**Two-axis motorized rotary stage for reflection measurement**

**Who and why**
- University optics labs swing a light source and a detector around a fixed sample. They run and repair the stage themselves.
- We sell 100 a year. Build cost: up to €2,000.

**What it does**
- Two arms turn independently about one vertical axis, around a fixed sample table of at least 80 × 80 mm.
- Each arm carries 0.5 kg on one M4 screw, 224 mm from the axis (the instruments' focal distance), and offers a flat surface out to 280 mm.
- Travel: at least ±110° from straight ahead, with mechanical limits. Bare arms pass each other.
- Each axis: 0.5 N·m rated, 1 N·m peak, 6°/s.
- Steps of 0.001°; no lost motion on reversal at rated torque.
- The two axes coincide within 0.1 mm.
- Position holds with power off. Angles can be read by eye to 5°.

**Handling**
- 13 N down at an instrument mount, the instrument's weight included: no damage, and the arms don't touch.
- 15 N sideways at an arm's end, anywhere in its travel: no damage or realignment.

**Size and surroundings**
- Height up to 120 mm; footprint up to 140 × 220 mm without arms and leads; mass up to 3 kg.
- The arms swing inside a dark box with 350 mm of room around the axis.
- Dry, dusty room, scans of up to 8 hours a day. Large surfaces are dark.

**Must fit**
- The labs' mounting plates: four M5 threads at 114 × 91 mm. It can also be clamped to an optical table.
- The existing two-channel DC servo controller: 12 V, 6 W in all, incremental encoders at 5 V. One nine-pin D-sub plug per axis: motor on pins 4 and 6, 5 V and ground on 8 and 2, signals on 3 and 7.

**Repair**
- Catalogue wearing parts and hand tools. A motor is changed in half an hour.

## Design

## What the loads come to

The axis is vertical, so the drives work against friction and cable drag, not weight. Three cases size the structure:

- **Tilt:** 13 N × 224 mm = 2.9 N·m on one rotor. I design for 3 N·m.
- **Knock:** 15 N × 310 mm = 4.65 N·m about the axis, over four times the peak drive torque.
- **Tipping:** two 0.5 kg instruments straight ahead give 9.8 N × 168 mm = 1.6 N·m about the base's edge. The stage's own weight, without the arms, gives about 21.6 N × 56.5 mm = 1.2 N·m. It must be fixed down before it is loaded.

## Two arms, one axis, 120 mm of height

| Question | Taken | Also weighed | Why it loses |
|---|---|---|---|
| Arrangement | two equal stages face to face on a fixed post | both stages upright | arms over 43 mm apart in height, against 9.3; the table would stand on a narrow spindle end |
| Drive | worm, motor lying beside the housing | gearmotors in line with the axis | 2 × 74 = 148 mm high; a spur gearhead doesn't hold without power |
| Mesh | sprung worm | fixed centre distance | 0.1 mm of wheel run-out opens 2 × 0.1 × tan 20° = 0.07 mm, or 0.15° |
| Knock relief | clutch between wheel and rotor | arm slipping on its dial | dial and end stop would no longer tell the arm's angle |

Face to face, the upper stage is the lower one turned over. One set of drawings serves both, but for the dials' numbers, and the upper housing's broad foot carries the table. The height is 106.8 mm. Neither motor moves, so no motor lead crosses a joint.

## Keeping two axes in line

A stainless post, Ø11.99 h7, runs through H7 bores in both spindles. The play is 0.010 to 0.046 mm. A 15 mm hub between the spindle ends sets the distance and keeps the stages parallel.

Two hardened cross pins in 3.1 mm slots clock the stages and leave the centring to the post. The housings are set flush against a straightedge, then both M5 centre screws get 5.5 N·m. That is about 5.5 kN, and friction at the hub holds 0.15 × 5,500 N × 7.6 mm = 6.3 N·m. A knock with the upper arm on its stop asks for 4.65 N·m. Screws at 4 N·m would hold only 4.6, and the upper stage could turn about half a degree.

## Carrying the tilt in a flat rotor

Each rotor runs on two 6804 bearings with centres 13 mm apart: 3 N·m / 13 mm = 230 N each, a tenth of their static rating of about 2.3 kN. A wave spring preloads them with 75 N.

The arm is 17 × 6.5 mm. With 13 N at the mount it bends about 1.7 mm at the tip, taken as a cantilever from the dial's edge. The bearings add an estimated 0.5 mm. The arms pass with 2.8 mm between them.

## From 5,300 rpm to 6° a second

The gearhead gives 29.6:1 and the worm 180:1, together 5,328:1. At 6°/s (1 rpm) the motor turns at 5,328 rpm.

- **Power:** 1 N·m × 0.105 rad/s = 0.105 W at the arm. With 24% for the worm and an assumed 80% for the gearhead, the motor gives 0.55 W of its 3 W.
- **Gearhead:** 1 N·m / 180 / 0.24 = 23 mN·m, against 100 allowed.
- **Holding:** the lead angle is 1.9°. Friction of 0.1 locks anything under 5.7°.
- **Resolution:** an assumed 2,000 counts a turn × 5,328 makes one count 0.00003°.

The worm runs in a one-piece carrier whose beam swings on a 0.8 mm web. A spring presses it into the wheel with about 9 N. Separation at 0.65 N·m is 0.65 / 0.027 × tan 20° = 8.8 N, so both flanks stay in touch past the rated torque. Above that the beam rests on a pin, after the worm has lifted 0.11 mm of its 0.53 mm of engagement. An Oldham coupling takes this float.

## A knock must not reach the teeth

The worm locks, so without relief the knock puts 4.65 / 0.027 = 172 N on a tooth. At the root that is 172 / (2.2 × 0.3 × 0.46) = 570 MPa, and hard bronze yields near 400.

So the wheel is clamped between the rotor's shoulder and a keyed plate, with 300 N: 0.12 × 300 × (22 + 22.5) mm = 1.6 N·m. With setting and drift it slips between 1.2 and 2.0 N·m, above the 1 N·m peak. At 2.0 the root sees 244 MPa.

At ±135° a Ø3 pin under the dial meets the housing. There 15 N at the tip puts 175 N on the pin, about 170 MPa in bending, where mild steel yields near 240. The pin turns with the arm, so homing on the stop finds the same zero after a slip. The controller's plug has no signal for a home switch.

## A hundred a year, cut from bar and plate

Moulds or castings don't pay at 200 housings a year. Aluminium keeps the mass down: the two plates weigh 0.44 kg, and would weigh 1.3 kg in steel.

| Pieces | Material | Process and what it asks |
|---|---|---|
| Plates, housings, arms, brackets | aluminium 6061-T6 | milled, dark anodised; corners rounded for the cutter |
| Hub, dials | aluminium 6061-T6 | turned, dark anodised; the dials' numbers laser-marked |
| Worm carriers | aluminium 6061-T6 | milled; bearing seats bored in line, web cut late |
| Rotors | aluminium 6061-T6 | turned, hard anodised where the wheel slides |
| Inner spacers, encoder housings and caps | aluminium 6061-T6 | turned |
| Spindles, post, thrust rings, arm inserts | stainless steel 303 | turned; spindle journals ground |
| Worm wheels | phosphor bronze | hobbed straight, throat lapped with a copy of the worm |
| Worms | 42CrMo4 at 30 HRC | turned and polished, with no quench to distort them |
| Clutch plates, window shields | stainless steel 304 | laser-cut, tumbled |
| Ring nuts | brass C360 | turned |
| Mesh springs | spring steel | coiled |
| Encoder boards | FR4 | etched, populated |

Bought: gearheads, motors, couplings, bearings, wave springs, magnets, pins, screws, ribbons and plugs.

## Leads

A six-way ribbon leaves each encoder cap through a bonded grommet, which keeps a pull off the solder joints. It ends in a DE-9 plug on the controller's pins.

## Putting it together, and taking it apart

1. Screw the spindle into the housing and the worm carrier in from below.
2. Build the rotor with bearings, wheel and clutch; run in and set the clutch; lower it on and preload the bearings.
3. Screw the worm in along the teeth, then fit dial, mesh spring, window shield and drive.
4. Fit plate and arm, then join both stages on the post.

For a motor change, two bracket screws come out and the drive draws off its pins. The Oldham coupling parts at its disc. The mesh screw is reached from outside. One centre screw frees the upper stage.

## Check against the brief

- **Table:** met, 95.5 × 90 mm, fixed.
- **Payload and arm surface:** met; M4 insert at 224 mm, arm to 310 mm.
- **Travel:** met, ±130° in use, stops at ±135°. Bare arms pass. A riser on the lower arm can't pass the upper one.
- **Torque and speed:** met by calculation. Above 0.6 to 1.0 N·m, depending on the clutch's setting, its plate may take up its play of 1.2° each way, unseen by the encoder; the axis is then homed. As this can happen below the peak, the plate needs a closer fit on its flats, which isn't in the model yet.
- **Steps:** met in counts; whether the arm follows 0.001° has to be measured. **Lost motion:** to be tested. With the encoder on the motor, wheel run-out can hide about ±0.1° of absolute error.
- **Axes within 0.1 mm:** the post's fits allow 0.046 mm; bearing run-out is to be tested.
- **Power-off hold:** met up to 0.6 N·m, where the clutch's plate may start to shift. **Reading:** met; ticks every 2°, long ones every 10°. Without numbers they would have to be counted, so the rim carries them from 0 to 130 each way, laser-marked 2 mm high in the 2.2 mm between long tick and chamfer, in a version for each stage. The index mark is on the front of both housings; on the upper one's dial side it would look down, out of sight.
- **13 N down:** 2.2 of 2.8 mm used; to be tested.
- **15 N sideways:** teeth and stop pin hold, and the axis is homed after a slip. Question to the buyer: does homing count as realignment? With the upper arm on its stop, the hub holds 6.3 N·m against the knock's 4.65. Preload can fall a quarter short, which leaves 4.7, so a push at the stop is to be tested.
- **Height and footprint:** met, 106.8 mm and 125 × 200 mm. **Swing:** met, 310 mm.
- **Mass:** estimated 2.5 kg with the arms; to be weighed.
- **Dust and dark surfaces:** 0.4 mm gaps around the dials and the worms' shafts, but no seals. The motor bracket is open on one side, and leaves 2 mm of the worm's window uncovered beside it. So a 0.5 mm steel shield, clamped between bracket and housing, closes the window up to the shaft. Dust can still reach the coupling. Large surfaces are anodised. Wear over 8-hour days is to be tested.
- **Mounting:** met, four 6.6 mm holes at 114 × 91 mm. The holes fit no standard table grid, so clamps hold the rim there.
- **Controller:** met, two 3 W motors at 12 V on the given pins.
- **Repair:** missed in part. Bearings and gearmotors are catalogue parts, but worm and wheel are made as a lapped pair. Question to the buyer: may the labs get these from us as a spare pair? The encoder is bonded and soldered to its motor, so the half hour needs a spare drive built up beforehand, and is to be tested. A catalogue gearmotor with its maker's encoder must replace it; whether one fits the 20 mm left in the footprint, and at what price, has to be worked out. Resetting a clutch means lifting out the rotor.
- **Cost:** not costed; all pieces and the assembly have to be priced against the €2,000. Equal stages, no casting tools, an unground worm thread and no output encoder serve it.

## The motor can't yet be replaced from a catalogue

The model that follows doesn't yet have a gearmotor with its maker's encoder. That, the clutch plate's fit, the costing and the buyer's answers on the worm pair and on homing hold up its release.

design.py (build123d, millimetres) builds the pieces and their assembly, and ends with product, the parts list, where each made piece names the folder of its shop programs. Its other words: bodies: what moves as one, the first standing still; joins: how the copies of a body hold; joints: a tree, each at 0 in the pose drawn; stops: copies that meet at the end of a range; couples: gears, screws, belts and cables; springs: their two ends; cables: drawn only; order: each copy with the way it comes from, and how far; show: about six seconds of the product at work; stands: false if it is held, hung or bolted down; mounted: what a wall, door or bench holds; yearly: how many are made in a year; spec: the ratings, loads, sizes and flows of such a product; drives: what moves each axis; tools: tool points with their payload; unit: two parts of one bought reducer or screw; tolerances: datums, sizes and fits that matter, by piece. Part 1 of 2:

FILE: design.py
"""Two-axis coaxial rotary stage: two worm-driven stages face each other on a fixed post, and each swings an arm."""

import math

from build123d import *


# A stage's sizes count from its axis and its foot; its worm lies on the -x side and its motor points to -y.
EDGE, LEAD_IN, CORNER_R = 0.5, 0.3, 1
FIT = 0.02  # a pilot is this much under its bore
PITCH = {1.6: 0.35, 2: 0.4, 2.5: 0.45, 3: 0.5, 4: 0.7, 5: 0.8}
CLEAR = {2: 2.2, 2.5: 2.7, 3: 3.4, 4: 4.5, 5: 5.5}
HEAD = {2: 3.8, 2.5: 4.5, 3: 5.5, 4: 7, 5: 8.5}
KEY = {2: 1.5, 2.5: 2, 3: 2.5, 4: 3, 5: 4}
COUNTERBORE = {2.5: 4.8, 3: 6, 4: 7.5, 5: 9}
SUNK = 0.2  # spindle, carrier and screw heads stay this far inside the housing's foot, so that it alone stands on the plate
SINK_HEAD_D, SINK_SCREW_L = 6.72, 6  # ISO 10642 M3
SINK_D = SINK_HEAD_D + 2 * SUNK
REAM_STOCK, REAM_SHORT = 0.1, 0.5  # a blind reamed hole is drilled this much smaller and deeper

# Plates
PLATE_T = 8.5
BASE_L, BASE_W = 125, 113
BENCH_X, BENCH_Y, BENCH_HOLE_D, BENCH_BORE_D, BENCH_BORE = 114, 91, 6.6, 9, 5  # M5 heads sink in, M6 heads sit on washers; on a table's hole grid, clamps hold the rim
RELIEF_L, RELIEF_W, RELIEF_R, RELIEF = 103, 93, 10, 3  # the base stands on its rim
CENTRE_BORE, CENTRE_SCREW_L = 5.3, 12
DOWEL_D, DOWEL_L, DOWEL_SPAN, DOWEL_HOLE, DOWEL_PRESS = 3, 10, 17.5, 6, 0.02
LOCATOR_D, LOCATOR_L, LOCATOR_OUT = 2.5, 6, 2.5  # pins that put the worm's carrier and the motor's bracket in line
LOCATOR_SEAT, LOCATOR_HOLE = LOCATOR_L - LOCATOR_OUT, LOCATOR_OUT + SUNK

# Housing
HALF, WORM_SIDE, HOUSING_H = 45, 50.5, 31
HOUSING_OUTLINE = [(-WORM_SIDE, -HALF, CORNER_R), (HALF, -HALF, CORNER_R), (HALF, HALF, CORNER_R), (-WORM_SIDE, HALF, CORNER_R)]
MOUNTS, MOUNT_BORE, MOUNT_SCREW_L = [(32, -31.5), (32, 31.5), (-20.5, 40)], 10.5, 25
UNIT_X, UNIT_BORE, UNIT_SCREW_L = -47.2, 3, 25
UNIT_SCREWS = [(UNIT_X, y) for y in (-41, 0, 41)]
UNIT_PINS = [(UNIT_X, y) for y in (-30, 30)]
WINDOW_X, WINDOW_H, WINDOW_R, WINDOW_DEEP = (-45, -25), 13, 3, 10.5
MESH_SCREW_Y, MESH_SCREW_L, MESH_SCREW_SUNK = 24.5, 4, 0.4
WELL_D, FLOOR = 80, 3
ROOF_DROP = 0.5  # under the dial the roof lies lower, so that the tips of the arm's screws pass over it
BAY_X, BAY_Y, BAY_H, BAY_R = (-44.4, -19.7), (-40, 31.5), 27, 5.5  # room for the worm unit
RECESS_X, RECESS_Y, RECESS_H, RECESS_R = (-49.5, -23.5), (-43.5, 43.5), 7, 2.2
INDEX_L, INDEX_DEEP = 4, 0.25  # the mark that the dial is read against, on the front, where it shows on both stages

# Spindle, main bearings (6804) and rotor
MAIN_D, MAIN_OD, MAIN_W, MAIN_INNER, MAIN_OUTER = 20, 32, 7, 23.8, 24.4
JOURNAL_D = MAIN_D - 0.01  # g5: the inner rings slide under the wave spring
MAIN_SEAT_D = MAIN_OD - 0.02  # N6: the outer rings turn, and are pressed in
FOOT_D, FLANGE_D, FLANGE_TOP, FLANGE_SCREW_R, SHOULDER_D = 24, 39, 6.5, 16.5, 23
BEARING_Z, RIB_H, RING_ID = 7.5, 6, 29.5  # the outer rings are pressed against a rib of the rotor, back to back, and the wave spring takes up their widths
BEARING_2_Z = BEARING_Z + MAIN_W + RIB_H
SPACER_SHORT = 0.2  # more than the bearings' end play, so that the spring's 75 N pass through the balls
SPACER_H, COLLAR_D, COLLAR_H = RIB_H - SPACER_SHORT, RING_ID - 0.5, 2  # its collar centres the spacer in the rib until the spindle enters
THRUST_Z, THRUST_T, THRUST_NOSE, WASHER_ID = BEARING_2_Z + MAIN_W, 1.2, 0.4, 20.1
WAVE_ID, WAVE_OD, WAVE_H = 21, 27.8, 2
NUT_Z, NUT_D, NUT_H, NUT_PIN_D, NUT_PIN_R, FINE = THRUST_Z + THRUST_T + WAVE_H, 28, 4, 2, 12, 1
THREAD_Z, NOSE_Z, NOSE_D = THRUST_Z + THRUST_T, NUT_Z + NUT_H + EDGE, 18
ROTOR_PILOT_D, ROTOR_BODY_D, ROTOR_HEAD_D, ROTOR_HEAD_Z = 40, 47, 55, 24
WHEEL_JOURNAL_D = ROTOR_PILOT_D - 0.04  # h7 before hard anodising, in the wheel's H7 bore: the wheel turns on it when the clutch slips

# Dial and arm
GAP = 0.4
DIAL_D, DIAL_Z, DIAL_TOP, DIAL_CHAMFER = 83, HOUSING_H + GAP, 37, 0.6
DIAL_T, SPIGOT_H = DIAL_TOP - DIAL_Z, DIAL_Z - THRUST_Z - GAP  # the spigot only centres the dial, and stays clear of the bearing
DIAL_SCREW_R, DIAL_BORE, DIAL_SCREW_L = 25, 2.7, 8
TICKS, TICK_EVERY, TICK_SHORT, TICK_LONG = 180, 5, 1.5, 2.8
TICK_D = 0.5  # half-round ticks, drilled before the rim is turned to size; the long ones' numbers are laser-marked past their ends, in a version for each stage
ARM_W, ARM_T, REACH = 17, 6.5, 310
ARM_GAP = 2.8  # at the rotor's rated moment the upper tip drops 1.7 by bending and 0.5 by the bearings
HEAD_W, HEAD_BACK, HEAD_FRONT, NECK, NECK_R, FORK_D = 80, -5, 22.5, 52.5, 8, 40
ARM_SCREW_R, ARM_BORE, ARM_SCREW_L = 31.5, 4.1, 8
ARM_SCREWS = [(-ARM_SCREW_R, 0), (0, ARM_SCREW_R), (ARM_SCREW_R, 0)]
INSERT_Y, INSERT_D, INSERT_PRESS = 224, 6.5, 0.04
ARM_ANGLES = (-11.7, -12)  # of each arm on its own stage, from +y
TILT_LOAD = 3000  # N mm that a rotor is rated for

# End stops: a pin under the dial meets the edge of the roof that covers the worm
TRAVEL, STOP_R, ROOF_R = 135, 37.5, 3.2  # degrees to either side of +y; the controller's own limit is 130
ROOF_X = STOP_R * math.cos(math.radians(TRAVEL)) - DOWEL_D / 2

# Post and hub
MID_Z = PLATE_T + DIAL_TOP + ARM_T + ARM_GAP / 2
SPINDLE_H = DIAL_TOP + GAP
HUB_D, HUB_H = 38, 2 * (MID_Z - PLATE_T - SPINDLE_H)
POST_D, POST_TAP, PIN_L, PIN_ROOM = 12, 11, NOSE_D, 0.3
POST_FIT_D = POST_D - 0.01  # h7, in the spindles' H7 bores: it puts the two axes in line
POST_ENDS = (PLATE_T - MID_Z, MID_Z - PLATE_T - GAP)  # it stands on the base plate, and the top screw draws the stack tight
PIN_Z, SLOT_Z = HUB_H / 2 + DOWEL_D / 2 + PIN_ROOM, SPINDLE_H - DOWEL_D - 2 * PIN_ROOM
SLOT_W = DOWEL_D + 0.1  # the cross pins clock the stages and leave the centring to the post; the housings are set flush, then the centre screws are drawn to 5.5 N m

# Worm drive
MODULE, TEETH, PRESSURE, WORM_PD, BACKLASH = 0.3, 180, 20, 9, 0.01
TIP_ROOM, LAP = 0.15, 0.05  # between tips and roots; what the hob leaves on each flank, for the lap to sink the throat in
THROAT_W = 2 * math.sqrt((WORM_PD / 2 + LAP / math.tan(math.radians(PRESSURE))) ** 2 - (WORM_PD / 2) ** 2)
WHEEL_PD, WHEEL_W = MODULE * TEETH, 6
WORM_X, WORM_Z = -(WHEEL_PD + WORM_PD) / 2, 17.5
WHEEL_Z, WHEEL_OD = WORM_Z - WHEEL_W / 2, WHEEL_PD + 2 * MODULE
LEAD, HELIX = math.pi * MODULE, math.degrees(math.atan(MODULE / WORM_PD))
WORM_OD, WORM_ROOT, WORM_L, WORM_PHASE = WORM_PD + 2.5 * MODULE - 2 * TIP_ROOM, WORM_PD - 2 * MODULE - 2 * TIP_ROOM, 12, 27
SMALL_D, SMALL_OD, SMALL_W, SMALL_INNER, SMALL_OUTER = 5, 11, 5, 6.9, 7.3  # 685 bearings in H7 seats; the near one is on a k5 journal
FAR_JOURNAL_D = SMALL_D - 0.01  # g5: it slides into its bearing as the worm is screwed in along the wheel's teeth
FAR_SEAT, NEAR_SEAT, SHANK_D = 15, 16, 6.5  # the worm's shoulders, from the mesh
STUB_D, STUB_END, FLAT, FLAT_L = 4, 54, 0.5, 6
WORM_NUT_D, WORM_NUT_L, WORM_NUT_NOSE, WORM_NUT_BORE, WORM_NUT_SLOT, WORM_NUT_SLOT_DEEP = 12, 5.5, 1.5, 7.5, 1.5, 1.2

# Slip clutch: a ring nut, a wave spring and a keyed plate press the wheel against the rotor's shoulder, so that a push on the arm turns the rotor in the wheel
SLIP_TORQUE = 1.6  # N m, set by the nut within 0.1, with both faces greased like the teeth and run in
CLUTCH_D, CLUTCH_PLATE_T, CLUTCH_FLATS, CLUTCH_PLAY = 49, 1.2, 37, 0.3  # the plate turns with the rotor, on two flats of its thread
CLUTCH_WAVE_ID, CLUTCH_WAVE_H = 41, 2.5
CLUTCH_NUT_H, CLUTCH_PIN_R = 3, 22.2
CLUTCH_PLATE_Z, FLATS_END = WHEEL_Z - CLUTCH_PLATE_T, WHEEL_Z + EDGE
CLUTCH_WAVE_Z, CLUTCH_THREAD_END = CLUTCH_PLATE_Z - CLUTCH_WAVE_H, CLUTCH_PLATE_Z - EDGE

# Worm carrier, in one piece: a foot, a pillar on it, and a beam that holds the worm and swings on a thin web
BASE_PLAY, RAIL_X, RAIL_R = 0.1, -41, 5.5
CARRIER_X, CARRIER_Y = (RECESS_X[0] + BASE_PLAY, RECESS_X[1] - BASE_PLAY), (RECESS_Y[0] + BASE_PLAY, RECESS_Y[1] - BASE_PLAY)
BEAM_X, BEAM_END, BEAM_H, PILLAR_X, PILLAR_FRONT, PILLAR_R = -39.5, 28, 17, -42, -38.5, 2
HINGE_X, HINGE_Y, WEB_T, NOTCH_W = -WHEEL_PD / 2, -30, 0.8, 6  # on the pitch tangent, so that the worm's thrust neither opens nor closes the mesh
PILLAR_BACK, BEAM_FRONT = HINGE_Y - NOTCH_W / 2, HINGE_Y + NOTCH_W / 2
GULLET_X, GULLET_R, LIP_D, PASSAGE_D, CARRIER_TAP = WORM_X + 3.3, 3, 9, 12.5, -BEAM_FRONT - NEAR_SEAT - SMALL_W

# Mesh spring, and the lift pin inside it, between the mesh screw and the beam's free end
SPRING_D, SPRING_WIRE, SPRING_COILS, SPRING_FREE, SEAT_D = 3, 0.4, 11, 12.1, 3.3
LIFT_PIN_D, LIFT_PIN_L, LIFT_GAP = 2, 8, 0.2  # the screw is run in on to the pin and backed off two sevenths of a turn: the worm can ride the wheel's run-out, but stays in mesh
SPRING_X, SPRING_L = -WORM_SIDE + MESH_SCREW_SUNK + MESH_SCREW_L, LIFT_PIN_L + LIFT_GAP
SEAT = SPRING_X + SPRING_L - BEAM_X

# Motor bracket, from the worm's axis at the housing's face
BRACKET_W, BRACKET_L, BRACKET_WALL, BRACKET_END = 23, 24, 1.7, 2.5
EAR_X, EAR_T, EAR_SCREW_X, EAR_SCREW_SPAN, EAR_BORE, EAR_SCREW_L, EAR_TAP = 19, 4.5, 14.5, 14, 2.5, 6, 5.5
BRACKET_PINS = [(EAR_SCREW_X, 0), (-9.2, 9.2)]
SHIELD_T, SHIELD_LAP = 0.5, 2  # a sheet between bracket and housing keeps dust out of the worm's window

# Oldham coupling
COUPLING_D, COUPLING_L, COUPLING_HUB_L, COUPLING_SCREW_Z, COUPLING_SCREW_L = 10, 15, 5.5, 3, 3
COUPLING_Z, TENON_W, TENON_L, DISC_PLAY = STUB_END - COUPLING_HUB_L, 3, 1.4, 0.1

# Gearmotor and encoder, from the gearhead's face to the rear
GEAR_RATIO = 29.6
GEARHEAD_D, GEARHEAD_L, FACE_T, SEAM_Z = 22, 51, 1.5, 4
PILOT_D, PILOT_L, FACE_SCREW_SPAN, FACE_SCREW_L, OUTPUT_D, OUTPUT_L = 7, 2, 15, 6, 3, 11
MOTOR_D, MOTOR_END = 20, 57
MOTOR_Z, BOSS_D, BOSS_END, MOTOR_SHAFT_D, GEARS_Z, GEARS_D = 24, 16, 58.5, 1.5, 6, 19
PINION_D, PINION_Z, PINION_L, FRONT_SHIELD, REAR_SHIELD, COMMUTATOR_D, COIL_END = 4, MOTOR_Z - 5, 4.5, MOTOR_Z + 3, MOTOR_END - 4, 4, MOTOR_END - 8
END_PLAY, FACE_TAP = 0.1, GEARS_Z - 1
MAGNET_D, MAGNET_Z, MAGNET_T = 6, 58.8, 1.5
ENCODER_D, ENCODER_END, CAP_D, CAP_END = 18.5, 64.5, 13.5, 74
BOARD_D, BOARD_T, BOARD_Z, LEDGE_D, SOCKET_D = 16, 0.8, 62.6, 14.8, 16.2
CAP_BORE, CAP_WALL, CAP_PRESS, EXIT_W, EXIT_L, EXIT_Z = 12, 1, 0.07, 8.5, 2, 71.8
GROMMET_L = 3.2
PINOUT = {"M+": 4, "+5V": 8, "A": 3, "B": 7, "GND": 2, "M-": 6}  # the ribbon's ways in their order, and their pins in both plugs
WAYS, WAY_PITCH, WAY_D = len(PINOUT), 1.27, 1.2
PAD_ROW, WIRE_HOLE, TERMINAL_D, TERMINAL_HOLE, TERMINALS = -3.9, 0.6, 0.5, 0.7, [(-2.5, 4.1), (2.5, 4.1)]
PADS = [((k - (WAYS - 1) / 2) * WAY_PITCH, PAD_ROW) for k in range(WAYS)]
MOTOR_CLOCKS = (-90, 160)  # the way each ribbon leaves its cap
SLEEVE_D, SLEEVE_BORE, SLEEVE_L, SLEEVE_PITCH = 1.7, 1.2, 12, 2.3

# DE-9 male plug (IEC 60807-3, shell size E)
PLUG_W, PLUG_H, PLUG_T, PLUG_HOLES, PLUG_HOLE_D = 30.8, 12.5, 0.9, 25, 3.05
SHELL, SHELL_L, SHELL_WALL, SKIRT_L = (16.9, 8.4), 6, 0.45, 3.5
PLUG_BODY, PLUG_BODY_L, PLUG_PIN_D, PLUG_PIN_PITCH, PLUG_ROWS = (16.4, 10), 14, 1, 2.77, 2.84
PLUG_SLOT, PLUG_SEAM, PLUG_SEAM_Z, PLUG_LATCH = (13.4, 3, 4), (13.4, 1.6, 1), 4.5, (1.2, 4, 7)
PLUG_RECESS = (14.4, 7, 1.5)
PLUG_FORKS = (1, 6, 2, 7, 3, 8, 4, 9, 5)  # the pins, in the order in which their forks cross the ribbon
PLUG_PLACES = [((63.7, -223.5), -73), ((178, -74), -24.5)]  # where each lies on the bench, and its heading


def rectangle(xs, ys, r):
    """The corners (x, y, radius) of a rectangle."""
    return [(xs[0], ys[0], r), (xs[1], ys[0], r), (xs[1], ys[1], r), (xs[0], ys[1], r)]


def about(middle, size):
    return middle - size / 2, middle + size / 2


def circle_of(radius, start=0, count=4):
    return [(radius * math.cos(a := math.radians(start + 360 * k / count)), radius * math.sin(a)) for k in range(count)]


def outline(corners, plane=Plane.XY):
    """A sketch through corners (x, y, radius), listed anticlockwise."""
    with BuildSketch(plane) as sketch:
        Polygon(*[c[:2] for c in corners], align=None)
        for x, y, r in corners:
            if r:
                fillet(sketch.vertices().sort_by_distance((x, y, 0))[0], r)
    return sketch.sketch


def chamfered(corners):
    """The points (r, z) of a turned section whose corners are (r, z) or (r, z, chamfer)."""
    points = []
    for k, (r, z, *c) in enumerate(corners):
        for other in (corners[k - 1], corners[(k + 1) % len(corners)]) if c else ():
            share = c[0] / math.dist((r, z), other[:2])
            points.append((r + (other[0] - r) * share, z + (other[1] - z) * share))
        points += [] if c else [(r, z)]
    return points


def section(corners):
    """The half section of a piece that is turned about Z."""
    with BuildSketch(Plane.XZ) as sketch:
        Polygon(*chamfered(corners), align=None)
    return sketch.sketch


def ring(bore, outside, z0, z1, edge=0):
    c = (edge,) if edge else ()
    return [(bore / 2, z0, *c), (outside / 2, z0, *c), (outside / 2, z1, *c), (bore / 2, z1, *c)]


def facing(normal, *points):
    """Places on a face that looks along normal."""
    return Locations(*[Plane(origin=p, z_dir=normal).location for p in points])


def reamed(d, depth):
    """A blind reamed hole."""
    CounterBoreHole((round(d, 1) - REAM_STOCK) / 2, d / 2, depth, depth + REAM_SHORT)


def tapped(d, depth):
    """A blind tapped hole, drilled two pitches deeper."""
    CounterBoreHole((d - PITCH[d]) / 2, d / 2, depth, depth + 2 * PITCH[d])


UP, DOWN, LEFT, FRONT, BACK = (0, 0, 1), (0, 0, -1), (-1, 0, 0), (0, -1, 0), (0, 1, 0)
ON_FOOT = (Align.CENTER, Align.CENTER, Align.MIN)
DOWELS = [(-DOWEL_SPAN / 2, 0), (DOWEL_SPAN / 2, 0)]
BASE_OUTLINE = rectangle(about(0, BASE_L), about(0, BASE_W), CORNER_R)
RELIEF_OUTLINE = rectangle(about(0, RELIEF_L), about(0, RELIEF_W), RELIEF_R)
ARM_OUTLINE = [(HEAD_W / 2, HEAD_BACK, CORNER_R), (HEAD_W / 2, HEAD_FRONT, CORNER_R), (ARM_W / 2, NECK, NECK_R), (ARM_W / 2, REACH, CORNER_R)]
ARM_OUTLINE += [(-x, y, r) for x, y, r in ARM_OUTLINE[::-1]]
BEAM_Z = about(WORM_Z, BEAM_H)
CARRIER_OUTLINE = rectangle(CARRIER_X, CARRIER_Y, RECESS_R)
PILLAR_OUTLINE = [(PILLAR_X, PILLAR_FRONT, PILLAR_R), (CARRIER_X[1], PILLAR_FRONT, PILLAR_R), (CARRIER_X[1], PILLAR_BACK, 0), (PILLAR_X, PILLAR_BACK, 0)]
UNDERCUT = rectangle((RAIL_X, CARRIER_X[1] + 2 * RAIL_R), (PILLAR_BACK, CARRIER_Y[1] + 2 * RAIL_R), RAIL_R)
GULLET = rectangle((GULLET_X, CARRIER_X[1] + 2 * GULLET_R), (-NEAR_SEAT, FAR_SEAT), GULLET_R)
NOTCHES = [((HINGE_X + side * (WEB_T + NOTCH_W) / 2, HINGE_Y), (HINGE_X + side * (HINGE_X - PILLAR_X), HINGE_Y)) for side in (-1, 1)]
CAP_Z = BOARD_Z + BOARD_T

SPINDLE_SECTION = [(POST_D / 2, SUNK, EDGE), ((FOOT_D - FIT) / 2, SUNK, EDGE), ((FOOT_D - FIT) / 2, FLOOR), (FLANGE_D / 2, FLOOR), (FLANGE_D / 2, FLANGE_TOP, LEAD_IN),
                   (SHOULDER_D / 2, FLANGE_TOP), (SHOULDER_D / 2, BEARING_Z), (JOURNAL_D / 2, BEARING_Z), (JOURNAL_D / 2, NOSE_Z, 0.7), (NOSE_D / 2, NOSE_Z),
                   (NOSE_D / 2, SPINDLE_H, LEAD_IN), (POST_D / 2, SPINDLE_H, EDGE)]
ROTOR_SECTION = [(MAIN_SEAT_D / 2, BEARING_Z, EDGE), (WHEEL_JOURNAL_D / 2, BEARING_Z, 0.7), (WHEEL_JOURNAL_D / 2, WHEEL_Z + WHEEL_W), (ROTOR_BODY_D / 2, WHEEL_Z + WHEEL_W),
                 (ROTOR_BODY_D / 2, ROTOR_HEAD_Z), (ROTOR_HEAD_D / 2, ROTOR_HEAD_Z), (ROTOR_HEAD_D / 2, DIAL_Z, LEAD_IN), (MAIN_SEAT_D / 2, DIAL_Z, EDGE),
                 (MAIN_SEAT_D / 2, BEARING_2_Z), (RING_ID / 2, BEARING_2_Z), (RING_ID / 2, BEARING_Z + MAIN_W), (MAIN_SEAT_D / 2, BEARING_Z + MAIN_W)]
DIAL_SECTION = [(RING_ID / 2, -SPIGOT_H), ((MAIN_SEAT_D - FIT) / 2, -SPIGOT_H, LEAD_IN), ((MAIN_SEAT_D - FIT) / 2, 0), (DIAL_D / 2, 0), (DIAL_D / 2, DIAL_T, DIAL_CHAMFER), (RING_ID / 2, DIAL_T, LEAD_IN)]
WHEEL_SECTION = [(ROTOR_PILOT_D / 2, 0, EDGE), (WHEEL_OD / 2, 0), (WHEEL_OD / 2, WHEEL_W), (ROTOR_PILOT_D / 2, WHEEL_W, EDGE)]
WORM_SECTION = [(0, -FAR_SEAT - SMALL_W), (FAR_JOURNAL_D / 2, -FAR_SEAT - SMALL_W, EDGE), (FAR_JOURNAL_D / 2, -FAR_SEAT), (SHANK_D / 2, -FAR_SEAT), (SHANK_D / 2, -WORM_L / 2),
                (WORM_OD / 2, -WORM_L / 2, 0.8), (WORM_OD / 2, WORM_L / 2, 0.8), (SHANK_D / 2, WORM_L / 2), (SHANK_D / 2, NEAR_SEAT), (SMALL_D / 2, NEAR_SEAT),
                (SMALL_D / 2, NEAR_SEAT + SMALL_W + 1, LEAD_IN), ((STUB_D - FIT) / 2, NEAR_SEAT + SMALL_W + 1), ((STUB_D - FIT) / 2, STUB_END, LEAD_IN), (0, STUB_END)]
WORM_NUT_SECTION = [(WORM_NUT_BORE / 2, 0), (SMALL_OD / 2 - 0.2, 0), (SMALL_OD / 2 - 0.2, WORM_NUT_NOSE), (WORM_NUT_D / 2, WORM_NUT_NOSE + 0.7), (WORM_NUT_D / 2, WORM_NUT_L, EDGE), (WORM_NUT_BORE / 2, WORM_NUT_L)]
ENCODER_SECTION = [(BOSS_D / 2 + FIT, MOTOR_END, LEAD_IN), (ENCODER_D / 2, MOTOR_END), (ENCODER_D / 2, ENCODER_END, LEAD_IN), (SOCKET_D / 2, ENCODER_END, LEAD_IN), (SOCKET_D / 2, BOARD_Z),
                   (LEDGE_D / 2, BOARD_Z), (LEDGE_D / 2, BOSS_END + 0.2), (BOSS_D / 2 + FIT, BOSS_END + 0.2)]
CAP_SECTION = [(CAP_BORE / 2, CAP_Z), ((SOCKET_D + CAP_PRESS) / 2, CAP_Z, 0.2), ((SOCKET_D + CAP_PRESS) / 2, ENCODER_END), (CAP_D / 2, ENCODER_END), (CAP_D / 2, CAP_END, LEAD_IN),
               (0, CAP_END), (0, CAP_END - CAP_WALL), (CAP_BORE / 2, CAP_END - CAP_WALL)]
HUB_SECTION = ring(POST_D, HUB_D, -HUB_H / 2, HUB_H / 2, EDGE)
INNER_SPACER_SECTION = [(WASHER_ID / 2, -SPACER_H / 2, EDGE), (SHOULDER_D / 2, -SPACER_H / 2), (SHOULDER_D / 2, -COLLAR_H / 2), (COLLAR_D / 2, -COLLAR_H / 2, LEAD_IN)]
INNER_SPACER_SECTION += [(r, -z, *edge) for r, z, *edge in INNER_SPACER_SECTION[::-1]]
THRUST_SECTION = [(WASHER_ID / 2, 0), (SHOULDER_D / 2, 0), (SHOULDER_D / 2, THRUST_NOSE), (NUT_D / 2, THRUST_NOSE), (NUT_D / 2, THRUST_T), (WASHER_ID / 2, THRUST_T)]
NUT_SECTION = ring(MAIN_D, NUT_D, 0, NUT_H, LEAD_IN)
CLUTCH_NUT_SECTION = ring(ROTOR_PILOT_D, CLUTCH_D, 0, CLUTCH_NUT_H, LEAD_IN)
INSERT_SECTION = ring(4, INSERT_D + INSERT_PRESS, 0, ARM_T, LEAD_IN)
POST_SECTION = [(0, POST_ENDS[0]), (POST_FIT_D / 2, POST_ENDS[0], 0.8), (POST_FIT_D / 2, POST_ENDS[1], 0.8), (0, POST_ENDS[1])]


def stage_holes():
    """What a stage is fixed by, in a plate whose top face carries it."""
    with facing(DOWN, (0, 0, 0)):
        CounterBoreHole(CLEAR[5] / 2, COUNTERBORE[5] / 2, CENTRE_BORE)
    with Locations(*DOWELS):
        Hole((DOWEL_D - DOWEL_PRESS) / 2)
    with Locations(*MOUNTS):
        Hole(3 / 2)


def make_base_plate():
    with BuildPart() as plate:
        extrude(outline(BASE_OUTLINE), PLATE_T)
        chamfer(plate.edges().filter_by(Plane.XY), EDGE)
        extrude(outline(RELIEF_OUTLINE), RELIEF, mode=Mode.SUBTRACT)
        with Locations((0, 0, PLATE_T)), GridLocations(BENCH_X, BENCH_Y, 2, 2):
            CounterBoreHole(BENCH_HOLE_D / 2, BENCH_BORE_D / 2, BENCH_BORE)
        stage_holes()
    return plate.part


def make_top_plate():
    with BuildPart() as plate:
        extrude(outline(HOUSING_OUTLINE), PLATE_T)
        chamfer(plate.edges().filter_by(Plane.XY), EDGE)
        stage_holes()
    return plate.part


def make_housing():
    with BuildPart() as housing:
        extrude(outline(HOUSING_OUTLINE), HOUSING_H)
        chamfer(housing.edges().filter_by(Plane.XY), EDGE)
        # Well for the rotor, flat on the worm's side, where the roof stays; and the spindle's seat
        with BuildSketch(Plane.XY.offset(FLOOR)) as well:
            Circle(WELL_D / 2)
            with Locations((ROOF_X, 0)):
                Rectangle(WELL_D, WELL_D, align=(Align.MAX, Align.CENTER), mode=Mode.SUBTRACT)
            fillet(well.vertices().group_by(Axis.X)[0], ROOF_R)
        extrude(amount=HOUSING_H, mode=Mode.SUBTRACT)
        with Locations((0, 0, HOUSING_H)):
            Hole(WELL_D / 2, ROOF_DROP)
        with Locations((0, 0, FLOOR)):
            CounterSinkHole(FOOT_D / 2, FOOT_D / 2 + EDGE, counter_sink_angle=90)
        with facing(DOWN, *[(x, y, 0) for x, y in circle_of(FLANGE_SCREW_R, 45)]):
            CounterSinkHole(CLEAR[3] / 2, SINK_D / 2, FLOOR, 90)
        # Bay and recess for the worm unit, and the window that its worm goes in by
        extrude(outline(rectangle(BAY_X, BAY_Y, BAY_R)), BAY_H, mode=Mode.SUBTRACT)
        extrude(outline(rectangle(RECESS_X, RECESS_Y, RECESS_R)), RECESS_H, mode=Mode.SUBTRACT)
        extrude(outline(rectangle(WINDOW_X, about(WORM_Z, WINDOW_H), WINDOW_R), Plane.XZ.offset(HALF)), -WINDOW_DEEP, mode=Mode.SUBTRACT)
        with Locations(*[(x, y, HOUSING_H) for x, y in MOUNTS]):
            CounterBoreHole(CLEAR[3] / 2, COUNTERBORE[3] / 2, MOUNT_BORE)
        with Locations(*[(x, y, HOUSING_H) for x, y in UNIT_SCREWS]):
            CounterBoreHole(CLEAR[2.5] / 2, COUNTERBORE[2.5] / 2, UNIT_BORE)
        with facing(DOWN, *[(x, y, RECESS_H) for x, y in UNIT_PINS]):
            reamed(LOCATOR_D + FIT, LOCATOR_HOLE)
        with facing(FRONT, *[(WORM_X + x, -HALF, WORM_Z + y) for x, y in BRACKET_PINS]):
            reamed(LOCATOR_D - DOWEL_PRESS, LOCATOR_SEAT)
        with facing(FRONT, *[(WORM_X + EAR_SCREW_X, -HALF, z) for z in about(WORM_Z, EAR_SCREW_SPAN)]):
            tapped(2.5, EAR_TAP)
        with facing(LEFT, (-WORM_SIDE, MESH_SCREW_Y, WORM_Z)):
            Hole(4 / 2, WORM_SIDE + BAY_X[0] + 1)
        # Index mark
        with BuildSketch(Plane.XY.offset(HOUSING_H)):
            Polygon((0, INDEX_DEEP - HALF), (-INDEX_DEEP, -HALF), (INDEX_DEEP, -HALF), align=None)
        extrude(amount=-INDEX_L, mode=Mode.SUBTRACT)
    return housing.part


def make_spindle():
    with BuildPart() as spindle:
        revolve(section(SPINDLE_SECTION), Axis.Z)
        with Locations((0, 0, SLOT_Z)):
            Box(FOOT_D, SLOT_W, SPINDLE_H, align=ON_FOOT, mode=Mode.SUBTRACT)
        with PolarLocations(FLANGE_SCREW_R, 4, 45):
            Hole(3 / 2)
        with facing(DOWN, *[(x, y, SUNK) for x, y in DOWELS]):
            reamed(DOWEL_D + FIT, DOWEL_HOLE)
    return spindle.part


def make_post():
    with BuildPart() as post:
        revolve(section(POST_SECTION), Axis.Z)
        for way, end in zip((DOWN, UP), POST_ENDS):
            with facing(way, (0, 0, end)):
                tapped(5, POST_TAP)
        with facing(LEFT, (0, 0, -PIN_Z), (0, 0, PIN_Z)):
            Hole((DOWEL_D - DOWEL_PRESS) / 2)
    return post.part


def turned(corners):
    with BuildPart() as piece:
        revolve(section(corners), Axis.Z)
    return piece.part


def make_hub():
    return turned(HUB_SECTION)


def make_inner_spacer():
    return turned(INNER_SPACER_SECTION)


def make_thrust_ring():
    return turned(THRUST_SECTION)


def make_arm_insert():
    return turned(INSERT_SECTION)


def make_encoder_housing():
    return turned(ENCODER_SECTION)


def make_preload_nut():
    with BuildPart() as nut:
        revolve(section(NUT_SECTION), Axis.Z)
        with PolarLocations(NUT_PIN_R, 4):  # for a pin spanner
            Hole(NUT_PIN_D / 2)
    return nut.part


def make_rotor():
    with BuildPart() as rotor:
        revolve(section(ROTOR_SECTION), Axis.Z)
        with Locations((0, 0, DIAL_Z)), PolarLocations(DIAL_SCREW_R, 4, 45):
            Hole(2.5 / 2, DIAL_Z - ROTOR_HEAD_Z)
        with Locations((0, 0, BEARING_Z)), PolarLocations(CLUTCH_FLATS / 2, 2):  # flats for the clutch plate
            Box(ROTOR_PILOT_D, ROTOR_PILOT_D, FLATS_END - BEARING_Z, align=(Align.MIN, Align.CENTER, Align.MIN), mode=Mode.SUBTRACT)
    return rotor.part


def make_clutch_plate():
    with BuildPart() as plate:
        Cylinder(CLUTCH_D / 2, CLUTCH_PLATE_T, align=ON_FOOT)
        with BuildSketch():
            Circle((ROTOR_PILOT_D + CLUTCH_PLAY) / 2)
            Rectangle(CLUTCH_FLATS + CLUTCH_PLAY, CLUTCH_D, mode=Mode.INTERSECT)
        extrude(amount=CLUTCH_PLATE_T, mode=Mode.SUBTRACT)
    return plate.part


def make_clutch_nut():
    with BuildPart() as nut:
        revolve(section(CLUTCH_NUT_SECTION), Axis.Z)
        with PolarLocations(CLUTCH_PIN_R, 4):  # for a pin spanner
            Hole(NUT_PIN_D / 2)
    return nut.part


def wheel_teeth(z):
    """The wheel's outline at height z: involute teeth, turned along their right-hand helix, whose flanks follow the worm across the throat."""
    pitch, pressure = WHEEL_PD / 2, math.radians(PRESSURE)
    wrap = min((math.hypot(WORM_PD / 2, z - WHEEL_W / 2) - WORM_PD / 2) * math.tan(pressure), LAP)
    involute = lambda r: math.tan(a := math.acos(pitch * math.cos(pressure) / r)) - a
    half = lambda r: (LEAD / 2 - BACKLASH + 2 * wrap) / WHEEL_PD + involute(pitch) - involute(r)
    tip, root, twist = WHEEL_OD / 2, pitch - 1.25 * MODULE, (z - WHEEL_W / 2) * math.tan(math.radians(HELIX)) / pitch
    flanks = [(root, -half(root)), (tip, -half(tip)), (tip, half(tip)), (root, half(root))]
    with BuildSketch(Plane.XY.offset(z)) as sketch:
        Polygon(*[(r * math.cos(t := 2 * math.pi * k / TEETH + twist + a), r * math.sin(t)) for k in range(TEETH) for r, a in flanks], align=None)
    return sketch.sketch


def make_worm_wheel():
    throat = [WHEEL_W / 2 + k * THROAT_W / 4 for k in range(-2, 3)]
    with BuildPart() as wheel:
        loft([wheel_teeth(z) for z in (0, *throat, WHEEL_W)], ruled=True)
        for z, way in ((0, DOWN), (WHEEL_W, UP)):
            with facing(way, (0, 0, z)):
                CounterSinkHole(ROTOR_PILOT_D / 2, ROTOR_PILOT_D / 2 + EDGE, WHEEL_W, 90)
    return wheel.part


def groove_width(d):
    """Of the worm's thread, at diameter d."""
    return LEAD / 2 + (d - WORM_PD) * math.tan(math.radians(PRESSURE))


def make_worm():
    turns, over = math.ceil(WORM_L / 2 / LEAD) + 1, WORM_OD + 0.2
    start = LEAD * (WORM_PHASE / 360 - turns)
    flanks = [(d / 2, start + side * groove_width(d) / 2) for d, side in ((WORM_ROOT, -1), (over, -1), (over, 1), (WORM_ROOT, 1))]
    with BuildPart() as groove:
        with BuildLine() as path:
            Helix(LEAD, LEAD, WORM_PD / 2, center=(0, 0, start))
        sweep(section(flanks), path.line, is_frenet=True)
    with BuildPart() as worm:
        revolve(section(WORM_SECTION), Axis.Z)
        for k in range(2 * turns):
            add(Pos(0, 0, k * LEAD) * groove.part, mode=Mode.SUBTRACT)
        with Locations((0, FLAT - STUB_D / 2, STUB_END)):  # for the coupling's set screw
            Box(STUB_D, STUB_D, FLAT_L, align=(Align.CENTER, Align.MAX, Align.MAX), mode=Mode.SUBTRACT)
    return worm.part


def make_worm_nut():
    with BuildPart() as nut:
        revolve(section(WORM_NUT_SECTION), Axis.Z)
        with Locations((0, 0, WORM_NUT_L)):
            Box(2 * WORM_NUT_D, WORM_NUT_SLOT, 2 * WORM_NUT_SLOT_DEEP, mode=Mode.SUBTRACT)
    return nut.part


def make_worm_carrier():
    with BuildPart() as carrier:
        # The foot is a rail along the housing's wall, and a pad under the pillar
        extrude(outline(CARRIER_OUTLINE, Plane.XY.offset(SUNK)), RECESS_H - SUNK)
        extrude(outline(UNDERCUT), RECESS_H, mode=Mode.SUBTRACT)
        extrude(outline(PILLAR_OUTLINE, Plane.XY.offset(RECESS_H)), BEAM_Z[1] - RECESS_H)
        # Two notches leave the web; the gullet opens the beam's bore toward the wheel
        with BuildSketch(Plane.XY.offset(BEAM_Z[0])):
            add(outline(rectangle((BEAM_X, CARRIER_X[1]), (PILLAR_BACK, BEAM_END), 0)))
            for end, mouth in NOTCHES:
                SlotCenterPoint(mouth, end, NOTCH_W, mode=Mode.SUBTRACT)
            add(outline(GULLET), mode=Mode.SUBTRACT)
        extrude(amount=BEAM_H)
        # Both bearing seats and the nut's thread lie behind a passage through pillar and web
        with facing(FRONT, (WORM_X, PILLAR_FRONT, WORM_Z)):
            CounterBoreHole(LIP_D / 2, SMALL_OD / 2, FAR_SEAT + SMALL_W - PILLAR_FRONT)
            CounterBoreHole(WORM_NUT_D / 2, PASSAGE_D / 2, BEAM_FRONT - PILLAR_FRONT, BEAM_FRONT - PILLAR_FRONT + CARRIER_TAP)
        with facing(LEFT, (BEAM_X, MESH_SCREW_Y, WORM_Z)):
            Hole(SEAT_D / 2, SEAT)
        with Locations(*UNIT_SCREWS):
            Hole(2.5 / 2)
        with Locations(*[(x, y, RECESS_H) for x, y in UNIT_PINS]):
            reamed(LOCATOR_D - DOWEL_PRESS, LOCATOR_SEAT)
    return carrier.part


def make_mesh_spring():
    return turned(ring(SPRING_D - 2 * SPRING_WIRE, SPRING_D, 0, SPRING_L))


def make_dial():
    with BuildPart() as dial:
        revolve(section(DIAL_SECTION), Axis.Z)
        with PolarLocations(ARM_SCREW_R, 4):
            Hole(4 / 2)
        with Locations((STOP_R, 0)):  # the stop pin is pressed in flush, under the arm's head
            Hole((DOWEL_D - DOWEL_PRESS) / 2)
        with Locations((0, 0, DIAL_T)), PolarLocations(DIAL_SCREW_R, 4, 45):
            CounterBoreHole(CLEAR[2.5] / 2, COUNTERBORE[2.5] / 2, DIAL_BORE)
        for count, length in ((TICKS, TICK_SHORT), (TICKS // TICK_EVERY, TICK_LONG)):
            with PolarLocations(DIAL_D / 2, count):
                Hole(TICK_D / 2, length)
    return dial.part


def make_arm():
    with BuildPart() as arm:
        with BuildSketch() as plan:
            add(outline(ARM_OUTLINE))
            SlotCenterPoint((0, -FORK_D), (0, 0), FORK_D, mode=Mode.SUBTRACT)  # the fork round the hub
            fillet(plan.vertices().sort_by_distance((0, HEAD_BACK, 0))[:2], CORNER_R)
        extrude(amount=ARM_T)
        chamfer(arm.edges().filter_by(Plane.XY), LEAD_IN)
        with Locations(*[(x, y, ARM_T) for x, y in ARM_SCREWS]):
            CounterBoreHole(CLEAR[4] / 2, COUNTERBORE[4] / 2, ARM_BORE)
        with Locations((0, INSERT_Y, ARM_T)):
            CounterSinkHole(INSERT_D / 2, INSERT_D / 2 + LEAD_IN, counter_sink_angle=90)
    return arm.part


def u_section(width, reach):
    """Round toward the dial, and square down to reach below the axis."""
    with BuildSketch() as sketch:
        Circle(width / 2)
        Rectangle(width, reach, align=(Align.CENTER, Align.MAX))
    return sketch.sketch


def make_motor_bracket():
    with BuildPart() as bracket:
        extrude(outline(rectangle((-BRACKET_W / 2, EAR_X), about(0, BRACKET_W), 0)), EAR_T)
        extrude(u_section(BRACKET_W, BRACKET_W / 2), BRACKET_L)
        # Open on one side, for the coupling's set screws
        extrude(u_section(BRACKET_W - 2 * BRACKET_WALL, BRACKET_W), BRACKET_L - BRACKET_END, mode=Mode.SUBTRACT)
        with Locations((0, 0, BRACKET_L)):
            CounterSinkHole(PILOT_D / 2, PILOT_D / 2 + LEAD_IN, counter_sink_angle=90)
            with GridLocations(FACE_SCREW_SPAN, 0, 2, 1):
                Hole(CLEAR[2] / 2, BRACKET_END)
        with Locations((EAR_SCREW_X, 0, EAR_T)), GridLocations(0, EAR_SCREW_SPAN, 1, 2):
            CounterBoreHole(CLEAR[2.5] / 2, COUNTERBORE[2.5] / 2, EAR_BORE)
        with facing(DOWN, *[(x, y, 0) for x, y in BRACKET_PINS]):
            reamed(LOCATOR_D + FIT, LOCATOR_HOLE)
        extrude(outline(rectangle((-EAR_X, EAR_X), (-EAR_X, EAR_X), 0)), SHIELD_T, mode=Mode.SUBTRACT)  # it stands on the window shield
    return bracket.part


def make_window_shield():
    """It closes the worm's window up to the shaft, and is clamped under the motor bracket."""
    with BuildPart() as shield:
        extrude(outline(rectangle((WINDOW_X[0] - WORM_X - SHIELD_LAP, EAR_X), about(0, BRACKET_W), CORNER_R)), SHIELD_T)
        with Locations((0, 0)):
            Hole(STUB_D / 2 + GAP)
        with Locations(*BRACKET_PINS, *[(EAR_SCREW_X, y) for y in about(0, EAR_SCREW_SPAN)]):
            Hole(CLEAR[2.5] / 2)
    return shield.part


def make_encoder_cap():
    with BuildPart() as cap:
        revolve(section(CAP_SECTION), Axis.Z)
        with BuildSketch(Plane.XZ), Locations((0, EXIT_Z)):  # the ribbon's way out
            SlotOverall(EXIT_W, EXIT_L)
        extrude(amount=-CAP_D, mode=Mode.SUBTRACT)
    return cap.part


def make_encoder_board():
    with BuildPart() as board:
        Cylinder(BOARD_D / 2, BOARD_T, align=ON_FOOT)
        with Locations(*PADS):
            Hole(WIRE_HOLE / 2)
        with Locations(*TERMINALS):
            Hole(TERMINAL_HOLE / 2)
    return board.part


# Bought parts
def make_gearhead_flange():
    with BuildPart() as flange:
        revolve(section([(OUTPUT_D / 2 + FIT, -PILOT_L), ((PILOT_D - FIT) / 2, -PILOT_L, LEAD_IN), ((PILOT_D - FIT) / 2, 0), (GEARHEAD_D / 2, 0, LEAD_IN), (GEARHEAD_D / 2, FACE_T),
                         (GEARS_D / 2, FACE_T), (GEARS_D / 2, GEARS_Z), (OUTPUT_D / 2 + FIT, GEARS_Z)]), Axis.Z)
        with GridLocations(FACE_SCREW_SPAN, 0, 2, 1):
            Hole(2 / 2, FACE_TAP)
    return flange.part


def make_gearhead_case():
    r = GEARHEAD_D / 2
    return turned([(GEARS_D / 2, FACE_T), (r, FACE_T, 0.2), (r, SEAM_Z - 0.3), (r - 0.3, SEAM_Z), (r, SEAM_Z + 0.3), (r, GEARHEAD_L, LEAD_IN), (MOTOR_D / 2, GEARHEAD_L), (MOTOR_D / 2, MOTOR_Z), (GEARS_D / 2, MOTOR_Z)])


def make_gearhead_output():
    shaft, train, pocket = (OUTPUT_D - FIT) / 2, GEARS_D / 2 - 1, PINION_D / 2 + EDGE
    with BuildPart() as output:
        revolve(section([(0, -OUTPUT_L), (shaft, -OUTPUT_L, LEAD_IN), (shaft, GEARS_Z + END_PLAY), (train, GEARS_Z + END_PLAY), (train, MOTOR_Z - 1),
                         (pocket, MOTOR_Z - 1), (pocket, PINION_Z - 1), (0, PINION_Z - 1)]), Axis.Z)
        with Locations((0, FLAT - OUTPUT_D / 2, -OUTPUT_L)):
            Box(OUTPUT_D, OUTPUT_D, FLAT_L, align=(Align.CENTER, Align.MAX, Align.MIN), mode=Mode.SUBTRACT)
    return output.part


def make_motor_stator():
    bush, inside = MOTOR_SHAFT_D / 2 + FIT, MOTOR_D / 2 - 1.5
    with BuildPart() as stator:
        revolve(section([(bush, MOTOR_Z), (MOTOR_D / 2, MOTOR_Z), (MOTOR_D / 2, MOTOR_END, LEAD_IN), (BOSS_D / 2, MOTOR_END), (BOSS_D / 2, BOSS_END, LEAD_IN), (bush, BOSS_END),
                         (bush, REAR_SHIELD), (inside, REAR_SHIELD), (inside, FRONT_SHIELD), (bush, FRONT_SHIELD)]), Axis.Z)
        with Locations(*[(x, y, BOSS_END) for x, y in TERMINALS]):
            Cylinder(TERMINAL_D / 2, CAP_Z + 0.7 - BOSS_END, align=ON_FOOT)
    return stator.part


def make_motor_rotor():
    shaft, coil, end = MOTOR_SHAFT_D / 2, MOTOR_D / 2 - 1.8, MAGNET_Z + MAGNET_T
    return turned([(0, PINION_Z), (shaft, PINION_Z), (shaft, FRONT_SHIELD + END_PLAY), (coil, FRONT_SHIELD + END_PLAY), (coil, COIL_END), (COMMUTATOR_D / 2, COIL_END),
                   (COMMUTATOR_D / 2, REAR_SHIELD - END_PLAY), (shaft, REAR_SHIELD - END_PLAY), (shaft, end), (0, end)])


def oldham_hub(bore, tenon_angle):
    with BuildPart() as hub:
        revolve(section([(bore / 2, 0, LEAD_IN), (COUPLING_D / 2, 0, LEAD_IN), (COUPLING_D / 2, COUPLING_HUB_L + TENON_L), (bore / 2, COUPLING_HUB_L + TENON_L)]), Axis.Z)
        with Locations(Pos(0, 0, COUPLING_HUB_L) * Rot(0, 0, tenon_angle)), GridLocations(COUPLING_D + TENON_W, 0, 2, 1):
            Box(COUPLING_D, COUPLING_D, TENON_L, align=ON_FOOT, mode=Mode.SUBTRACT)
        with facing(FRONT, (0, -COUPLING_D / 2, COUPLING_SCREW_Z)):
            Hole(2 / 2, COUPLING_D / 2)
    return hub.part


def make_coupling():
    return oldham_hub(STUB_D, 0)


def make_coupling_hub():
    return oldham_hub(OUTPUT_D, 90)


def make_coupling_disc():
    """It slides on the hubs' crossed tenons, so the worm's float puts no side load on the gearhead."""
    thick = COUPLING_L - 2 * (COUPLING_HUB_L + DISC_PLAY)
    with BuildPart() as disc:
        Cylinder(COUPLING_D / 2, thick)
        for z, angle in zip(about(0, thick), (0, 90)):
            with Locations(Pos(0, 0, z) * Rot(0, 0, angle)):
                Box(TENON_W, 2 * COUPLING_D, 2 * TENON_L, mode=Mode.SUBTRACT)
    return disc.part


def make_ribbon_grommet():
    """Shrunk on to the ribbon and bonded in the cap's slot: it keeps a pull off the solder joints."""
    with BuildPart() as grommet:
        with BuildSketch():
            SlotOverall(EXIT_W - FIT, EXIT_L - FIT)
            SlotCenterToCenter((WAYS - 1) * WAY_PITCH, WAY_D, mode=Mode.SUBTRACT)
        extrude(amount=GROMMET_L)
    return grommet.part


def d_shape(width, height, z):
    """The D of a subminiature shell: its sides lean 10 degrees."""
    lean = height / 2 * math.tan(math.radians(10))
    return outline([(lean - width / 2, -height / 2, height / 4), (width / 2 - lean, -height / 2, height / 4), (width / 2 + lean, height / 2, height / 4), (-width / 2 - lean, height / 2, height / 4)], Plane.XY.offset(z))

def make_plug_shell():
    with BuildPart() as shell:
        extrude(outline(rectangle(about(0, PLUG_W), about(0, PLUG_H), CORNER_R)), PLUG_T)
        extrude(d_shape(*[v + 2 * SHELL_WALL for v in SHELL], PLUG_T), SHELL_L)
        extrude(outline(rectangle(*[about(0, v + 2 * SHELL_WALL) for v in PLUG_BODY], 1.5)), -SKIRT_L)
        extrude(d_shape(*SHELL, 0), PLUG_T + SHELL_L, mode=Mode.SUBTRACT)
        extrude(outline(rectangle(*[about(0, v) for v in PLUG_BODY], CORNER_R)), -SKIRT_L, mode=Mode.SUBTRACT)
        with GridLocations(PLUG_HOLES, 0, 2, 1):
            Hole(PLUG_HOLE_D / 2)
    return shell.part


def make_plug_body():
    with BuildPart() as body:
        extrude(outline(rectangle(*[about(0, v) for v in PLUG_BODY], CORNER_R)), -PLUG_BODY_L)
        extrude(d_shape(*SHELL, 0), PLUG_T)
        for count, y in ((5, PLUG_ROWS / 2), (4, -PLUG_ROWS / 2)):
            with Locations((0, y, PLUG_T)), GridLocations(PLUG_PIN_PITCH, 0, count, 1):
                Cylinder(PLUG_PIN_D / 2, SHELL_L - 0.5, align=ON_FOOT)
        # The open back with the ribbon's slot in the strain relief, the seam of the cover, and its latches
        with Locations((0, 0, -PLUG_BODY_L)):
            Box(*PLUG_RECESS, align=ON_FOOT, mode=Mode.SUBTRACT)
            Box(*PLUG_SLOT, align=ON_FOOT, mode=Mode.SUBTRACT)
        with Locations((0, 0, PLUG_SEAM_Z - PLUG_BODY_L)), GridLocations(0, PLUG_BODY[1], 1, 2):
            Box(*PLUG_SEAM, mode=Mode.SUBTRACT)
        with Locations((0, 0, -PLUG_BODY_L)), GridLocations(PLUG_BODY[0], 0, 2, 1):
            Box(*PLUG_LATCH, align=ON_FOOT)
    return body.part


def with_socket(corners, key, top, depth):
    with BuildPart() as screw:
        revolve(section(corners), Axis.Z)
        with BuildSketch(Plane.XY.offset(top)):
            RegularPolygon(key / 2, 6, major_radius=False)
        extrude(amount=-depth, mode=Mode.SUBTRACT)
    return screw.part


def shank(d, length):
    return [(0, -length), (d / 2, -length, 0.12 * d)]


def cap_screw(d, length):
    return with_socket(shank(d, length) + [(d / 2, 0), (HEAD[d] / 2, 0), (HEAD[d] / 2, d, d / 10), (0, d)], KEY[d], d, 0.55 * d)


def sunk_screw(length):
    return with_socket(shank(3, length) + [(3 / 2, (3 - SINK_HEAD_D) / 2), (SINK_HEAD_D / 2, 0), (0, 0)], 2, 0, 1.3)


def set_screw(d, length, key):
    return with_socket(shank(d, length) + [(d / 2, 0), (0, 0)], key, 0, 0.39 * length)


def dowel(d, length):
    return turned([(0, 0), (d / 2, 0, d / 10), (d / 2, length, d / 10), (0, length)])


def bearing_rings(bore, inner, outer, outside, width):
    return turned(ring(bore, inner, 0, width)), turned([(outer / 2, 0), (outside / 2, 0, LEAD_IN), (outside / 2, width, LEAD_IN), (outer / 2, width)])


# Where things stand: the upper stage is the lower one turned over
STAGES = [Pos(0, 0, PLATE_T), Pos(0, 0, 2 * MID_Z - PLATE_T) * Rot(0, 180, 0)]
ROTORS = [stage * Rot(0, 0, angle) for stage, angle in zip(STAGES, ARM_ANGLES)]
MESHES = [stage * Pos(WORM_X, 0, WORM_Z) for stage in STAGES]
DRIVE_LINES = [mesh * Rot(90, 0, 0) for mesh in MESHES]
WORMS = [line * Rot(0, 0, WORM_PHASE - TEETH * angle) for line, angle in zip(DRIVE_LINES, ARM_ANGLES)]
BRACKETS = [line * Pos(0, 0, HALF) for line in DRIVE_LINES]
GEARHEADS = [bracket * Pos(0, 0, BRACKET_L) for bracket in BRACKETS]
MOTORS = [gearhead * Rot(0, 0, clock) for gearhead, clock in zip(GEARHEADS, MOTOR_CLOCKS)]
PLUGS = [Pos(x, y, PLUG_H / 2) * Rot(0, 0, heading + 180) * Rot(90, 0, 0) for (x, y), heading in PLUG_PLACES]
SPLICE = MOTORS[0] * Pos(0, CAP_D / 2 + 3, EXIT_Z) * Rot(-90, 0, 0)


def each(frames, *places):
    """The same places on both stages."""
    return [frame * place for frame in frames for place in places]


def at_height(z, points):
    return [Pos(x, y, z) for x, y in points]


def behind_beam(x):
    """A place on the mesh screw's axis, whose z looks away from the wheel."""
    return Plane(origin=(x, MESH_SCREW_Y, WORM_Z), x_dir=FRONT, z_dir=LEFT).location


if __name__ == "__main__":
    housing, spindle, rotor, wheel, dial, arm, insert = make_housing(), make_spindle(), make_rotor(), make_worm_wheel(), make_dial(), make_arm(), make_arm_insert()
    thrust_ring, nut, worm, worm_nut, carrier = make_thrust_ring(), make_preload_nut(), make_worm(), make_worm_nut(), make_worm_carrier()
    inner_spacer, spring, bracket, shield, grommet = make_inner_spacer(), make_mesh_spring(), make_motor_bracket(), make_window_shield(), make_ribbon_grommet()
    coupling, coupling_disc, coupling_hub = make_coupling(), make_coupling_disc(), make_coupling_hub()
    flange, case, output, stator, armature = make_gearhead_flange(), make_gearhead_case(), make_gearhead_output(), make_motor_stator(), make_motor_rotor()
    encoder, cap, board, shell, plug = make_encoder_housing(), make_encoder_cap(), make_encoder_board(), make_plug_shell(), make_plug_body()
    main_inner, main_outer = bearing_rings(MAIN_D, MAIN_INNER, MAIN_OUTER, MAIN_OD, MAIN_W)
    small_inner, small_outer = bearing_rings(SMALL_D, SMALL_INNER, SMALL_OUTER, SMALL_OD, SMALL_W)
    wave = turned(ring(WAVE_ID, WAVE_OD, 0, WAVE_H))
    clutch_plate, clutch_spring, clutch_nut = make_clutch_plate(), turned(ring(CLUTCH_WAVE_ID, CLUTCH_D, 0, CLUTCH_WAVE_H)), make_clutch_nut()
    magnet, sleeve = turned(ring(MOTOR_SHAFT_D + FIT, MAGNET_D, 0, MAGNET_T)), turned(ring(SLEEVE_BORE, SLEEVE_D, 0, SLEEVE_L))
    pinion = turned(ring(MOTOR_SHAFT_D, PINION_D, PINION_Z, PINION_Z + PINION_L))
    plate_dowel, cross_pin, locator, lift_pin = dowel(DOWEL_D, DOWEL_L), dowel(DOWEL_D, PIN_L), dowel(LOCATOR_D, LOCATOR_L), dowel(LIFT_PIN_D, LIFT_PIN_L)
    centre_screw, mount_screw, unit_screw, arm_screw = cap_screw(5, CENTRE_SCREW_L), cap_screw(3, MOUNT_SCREW_L), cap_screw(2.5, UNIT_SCREW_L), cap_screw(4, ARM_SCREW_L)
    dial_screw, ear_screw, face_screw = cap_screw(2.5, DIAL_SCREW_L), cap_screw(2.5, EAR_SCREW_L), cap_screw(2, FACE_SCREW_L)
    spindle_screw, mesh_screw, coupling_screw = sunk_screw(SINK_SCREW_L), set_screw(4, MESH_SCREW_L, 2), set_screw(2, COUPLING_SCREW_L, 0.9)
    over = Rot(180, 0, 0)
    main_seats, small_seats = (Pos(0, 0, BEARING_Z), Pos(0, 0, BEARING_2_Z)), (Pos(0, 0, -FAR_SEAT - SMALL_W), Pos(0, 0, NEAR_SEAT))
    hubs = (Pos(0, 0, COUPLING_Z), Pos(0, 0, COUPLING_Z + COUPLING_L) * Rot(0, 180, 0))
    on_flats = [hub * Pos(0, FLAT - d / 2 - COUPLING_SCREW_L, COUPLING_SCREW_Z) * Rot(90, 0, 0) for hub, d in zip(hubs, (STUB_D, OUTPUT_D))]
    assembly = Compound(children=[
        make_base_plate(),  # Base plate-1
        STAGES[1] * Pos(0, 0, -PLATE_T) * make_top_plate(),  # Top plate-1
        Pos(0, 0, MID_Z) * make_post(),  # Post-1
        Pos(0, 0, MID_Z) * make_hub(),  # Hub-1
        *[Pos(-PIN_L / 2, 0, MID_Z + z) * Rot(0, 90, 0) * cross_pin for z in (-PIN_Z, PIN_Z)],  # Cross pin
        *[p * centre_screw for p in each(STAGES, Pos(0, 0, CENTRE_BORE - PLATE_T) * over)],  # Centre screw
        *[p * plate_dowel for p in each(STAGES, *at_height(-DOWEL_L / 2, DOWELS))],  # Dowel
        *[p * housing for p in STAGES],  # Housing
        *[p * mount_screw for p in each(STAGES, *at_height(HOUSING_H - MOUNT_BORE, MOUNTS))],  # Mounting screw
        *[p * spindle for p in STAGES],  # Spindle
        *[p * over * spindle_screw for p in each(STAGES, *at_height(SUNK, circle_of(FLANGE_SCREW_R, 45)))],  # Spindle screw
        *[p * main_inner for p in each(STAGES, *main_seats)],  # Main bearing inner ring
        *[p * main_outer for p in each(ROTORS, *main_seats)],  # Main bearing outer ring
        *[p * inner_spacer for p in each(STAGES, Pos(0, 0, BEARING_Z + MAIN_W + SPACER_H / 2))],  # Inner spacer
        *[p * thrust_ring for p in each(STAGES, Pos(0, 0, THRUST_Z))],  # Thrust ring
        *[p * wave for p in each(STAGES, Pos(0, 0, THRUST_Z + THRUST_T))],  # Wave spring
        *[p * nut for p in each(STAGES, Pos(0, 0, NUT_Z))],  # Preload nut
        *[p * rotor for p in ROTORS],  # Rotor
        *[p * wheel for p in each(ROTORS, Pos(0, 0, WHEEL_Z))],  # Worm wheel
        *[p * clutch_plate for p in each(ROTORS, Pos(0, 0, CLUTCH_PLATE_Z))],  # Clutch plate
        *[p * clutch_spring for p in each(ROTORS, Pos(0, 0, CLUTCH_WAVE_Z))],  # Clutch spring
        *[p * clutch_nut for p in each(ROTORS, Pos(0, 0, CLUTCH_WAVE_Z - CLUTCH_NUT_H))],  # Clutch nut
        *[p * dial for p in each(ROTORS, Pos(0, 0, DIAL_Z))],  # Dial
        *[p * plate_dowel for p in each(ROTORS, Pos(STOP_R, 0, DIAL_TOP - DOWEL_L))],  # Stop pin
        *[p * dial_screw for p in each(ROTORS, *at_height(DIAL_TOP - DIAL_BORE, circle_of(DIAL_SCREW_R, 45)))],  # Dial screw
        *[p * arm for p in each(ROTORS, Pos(0, 0, DIAL_TOP))],  # Arm
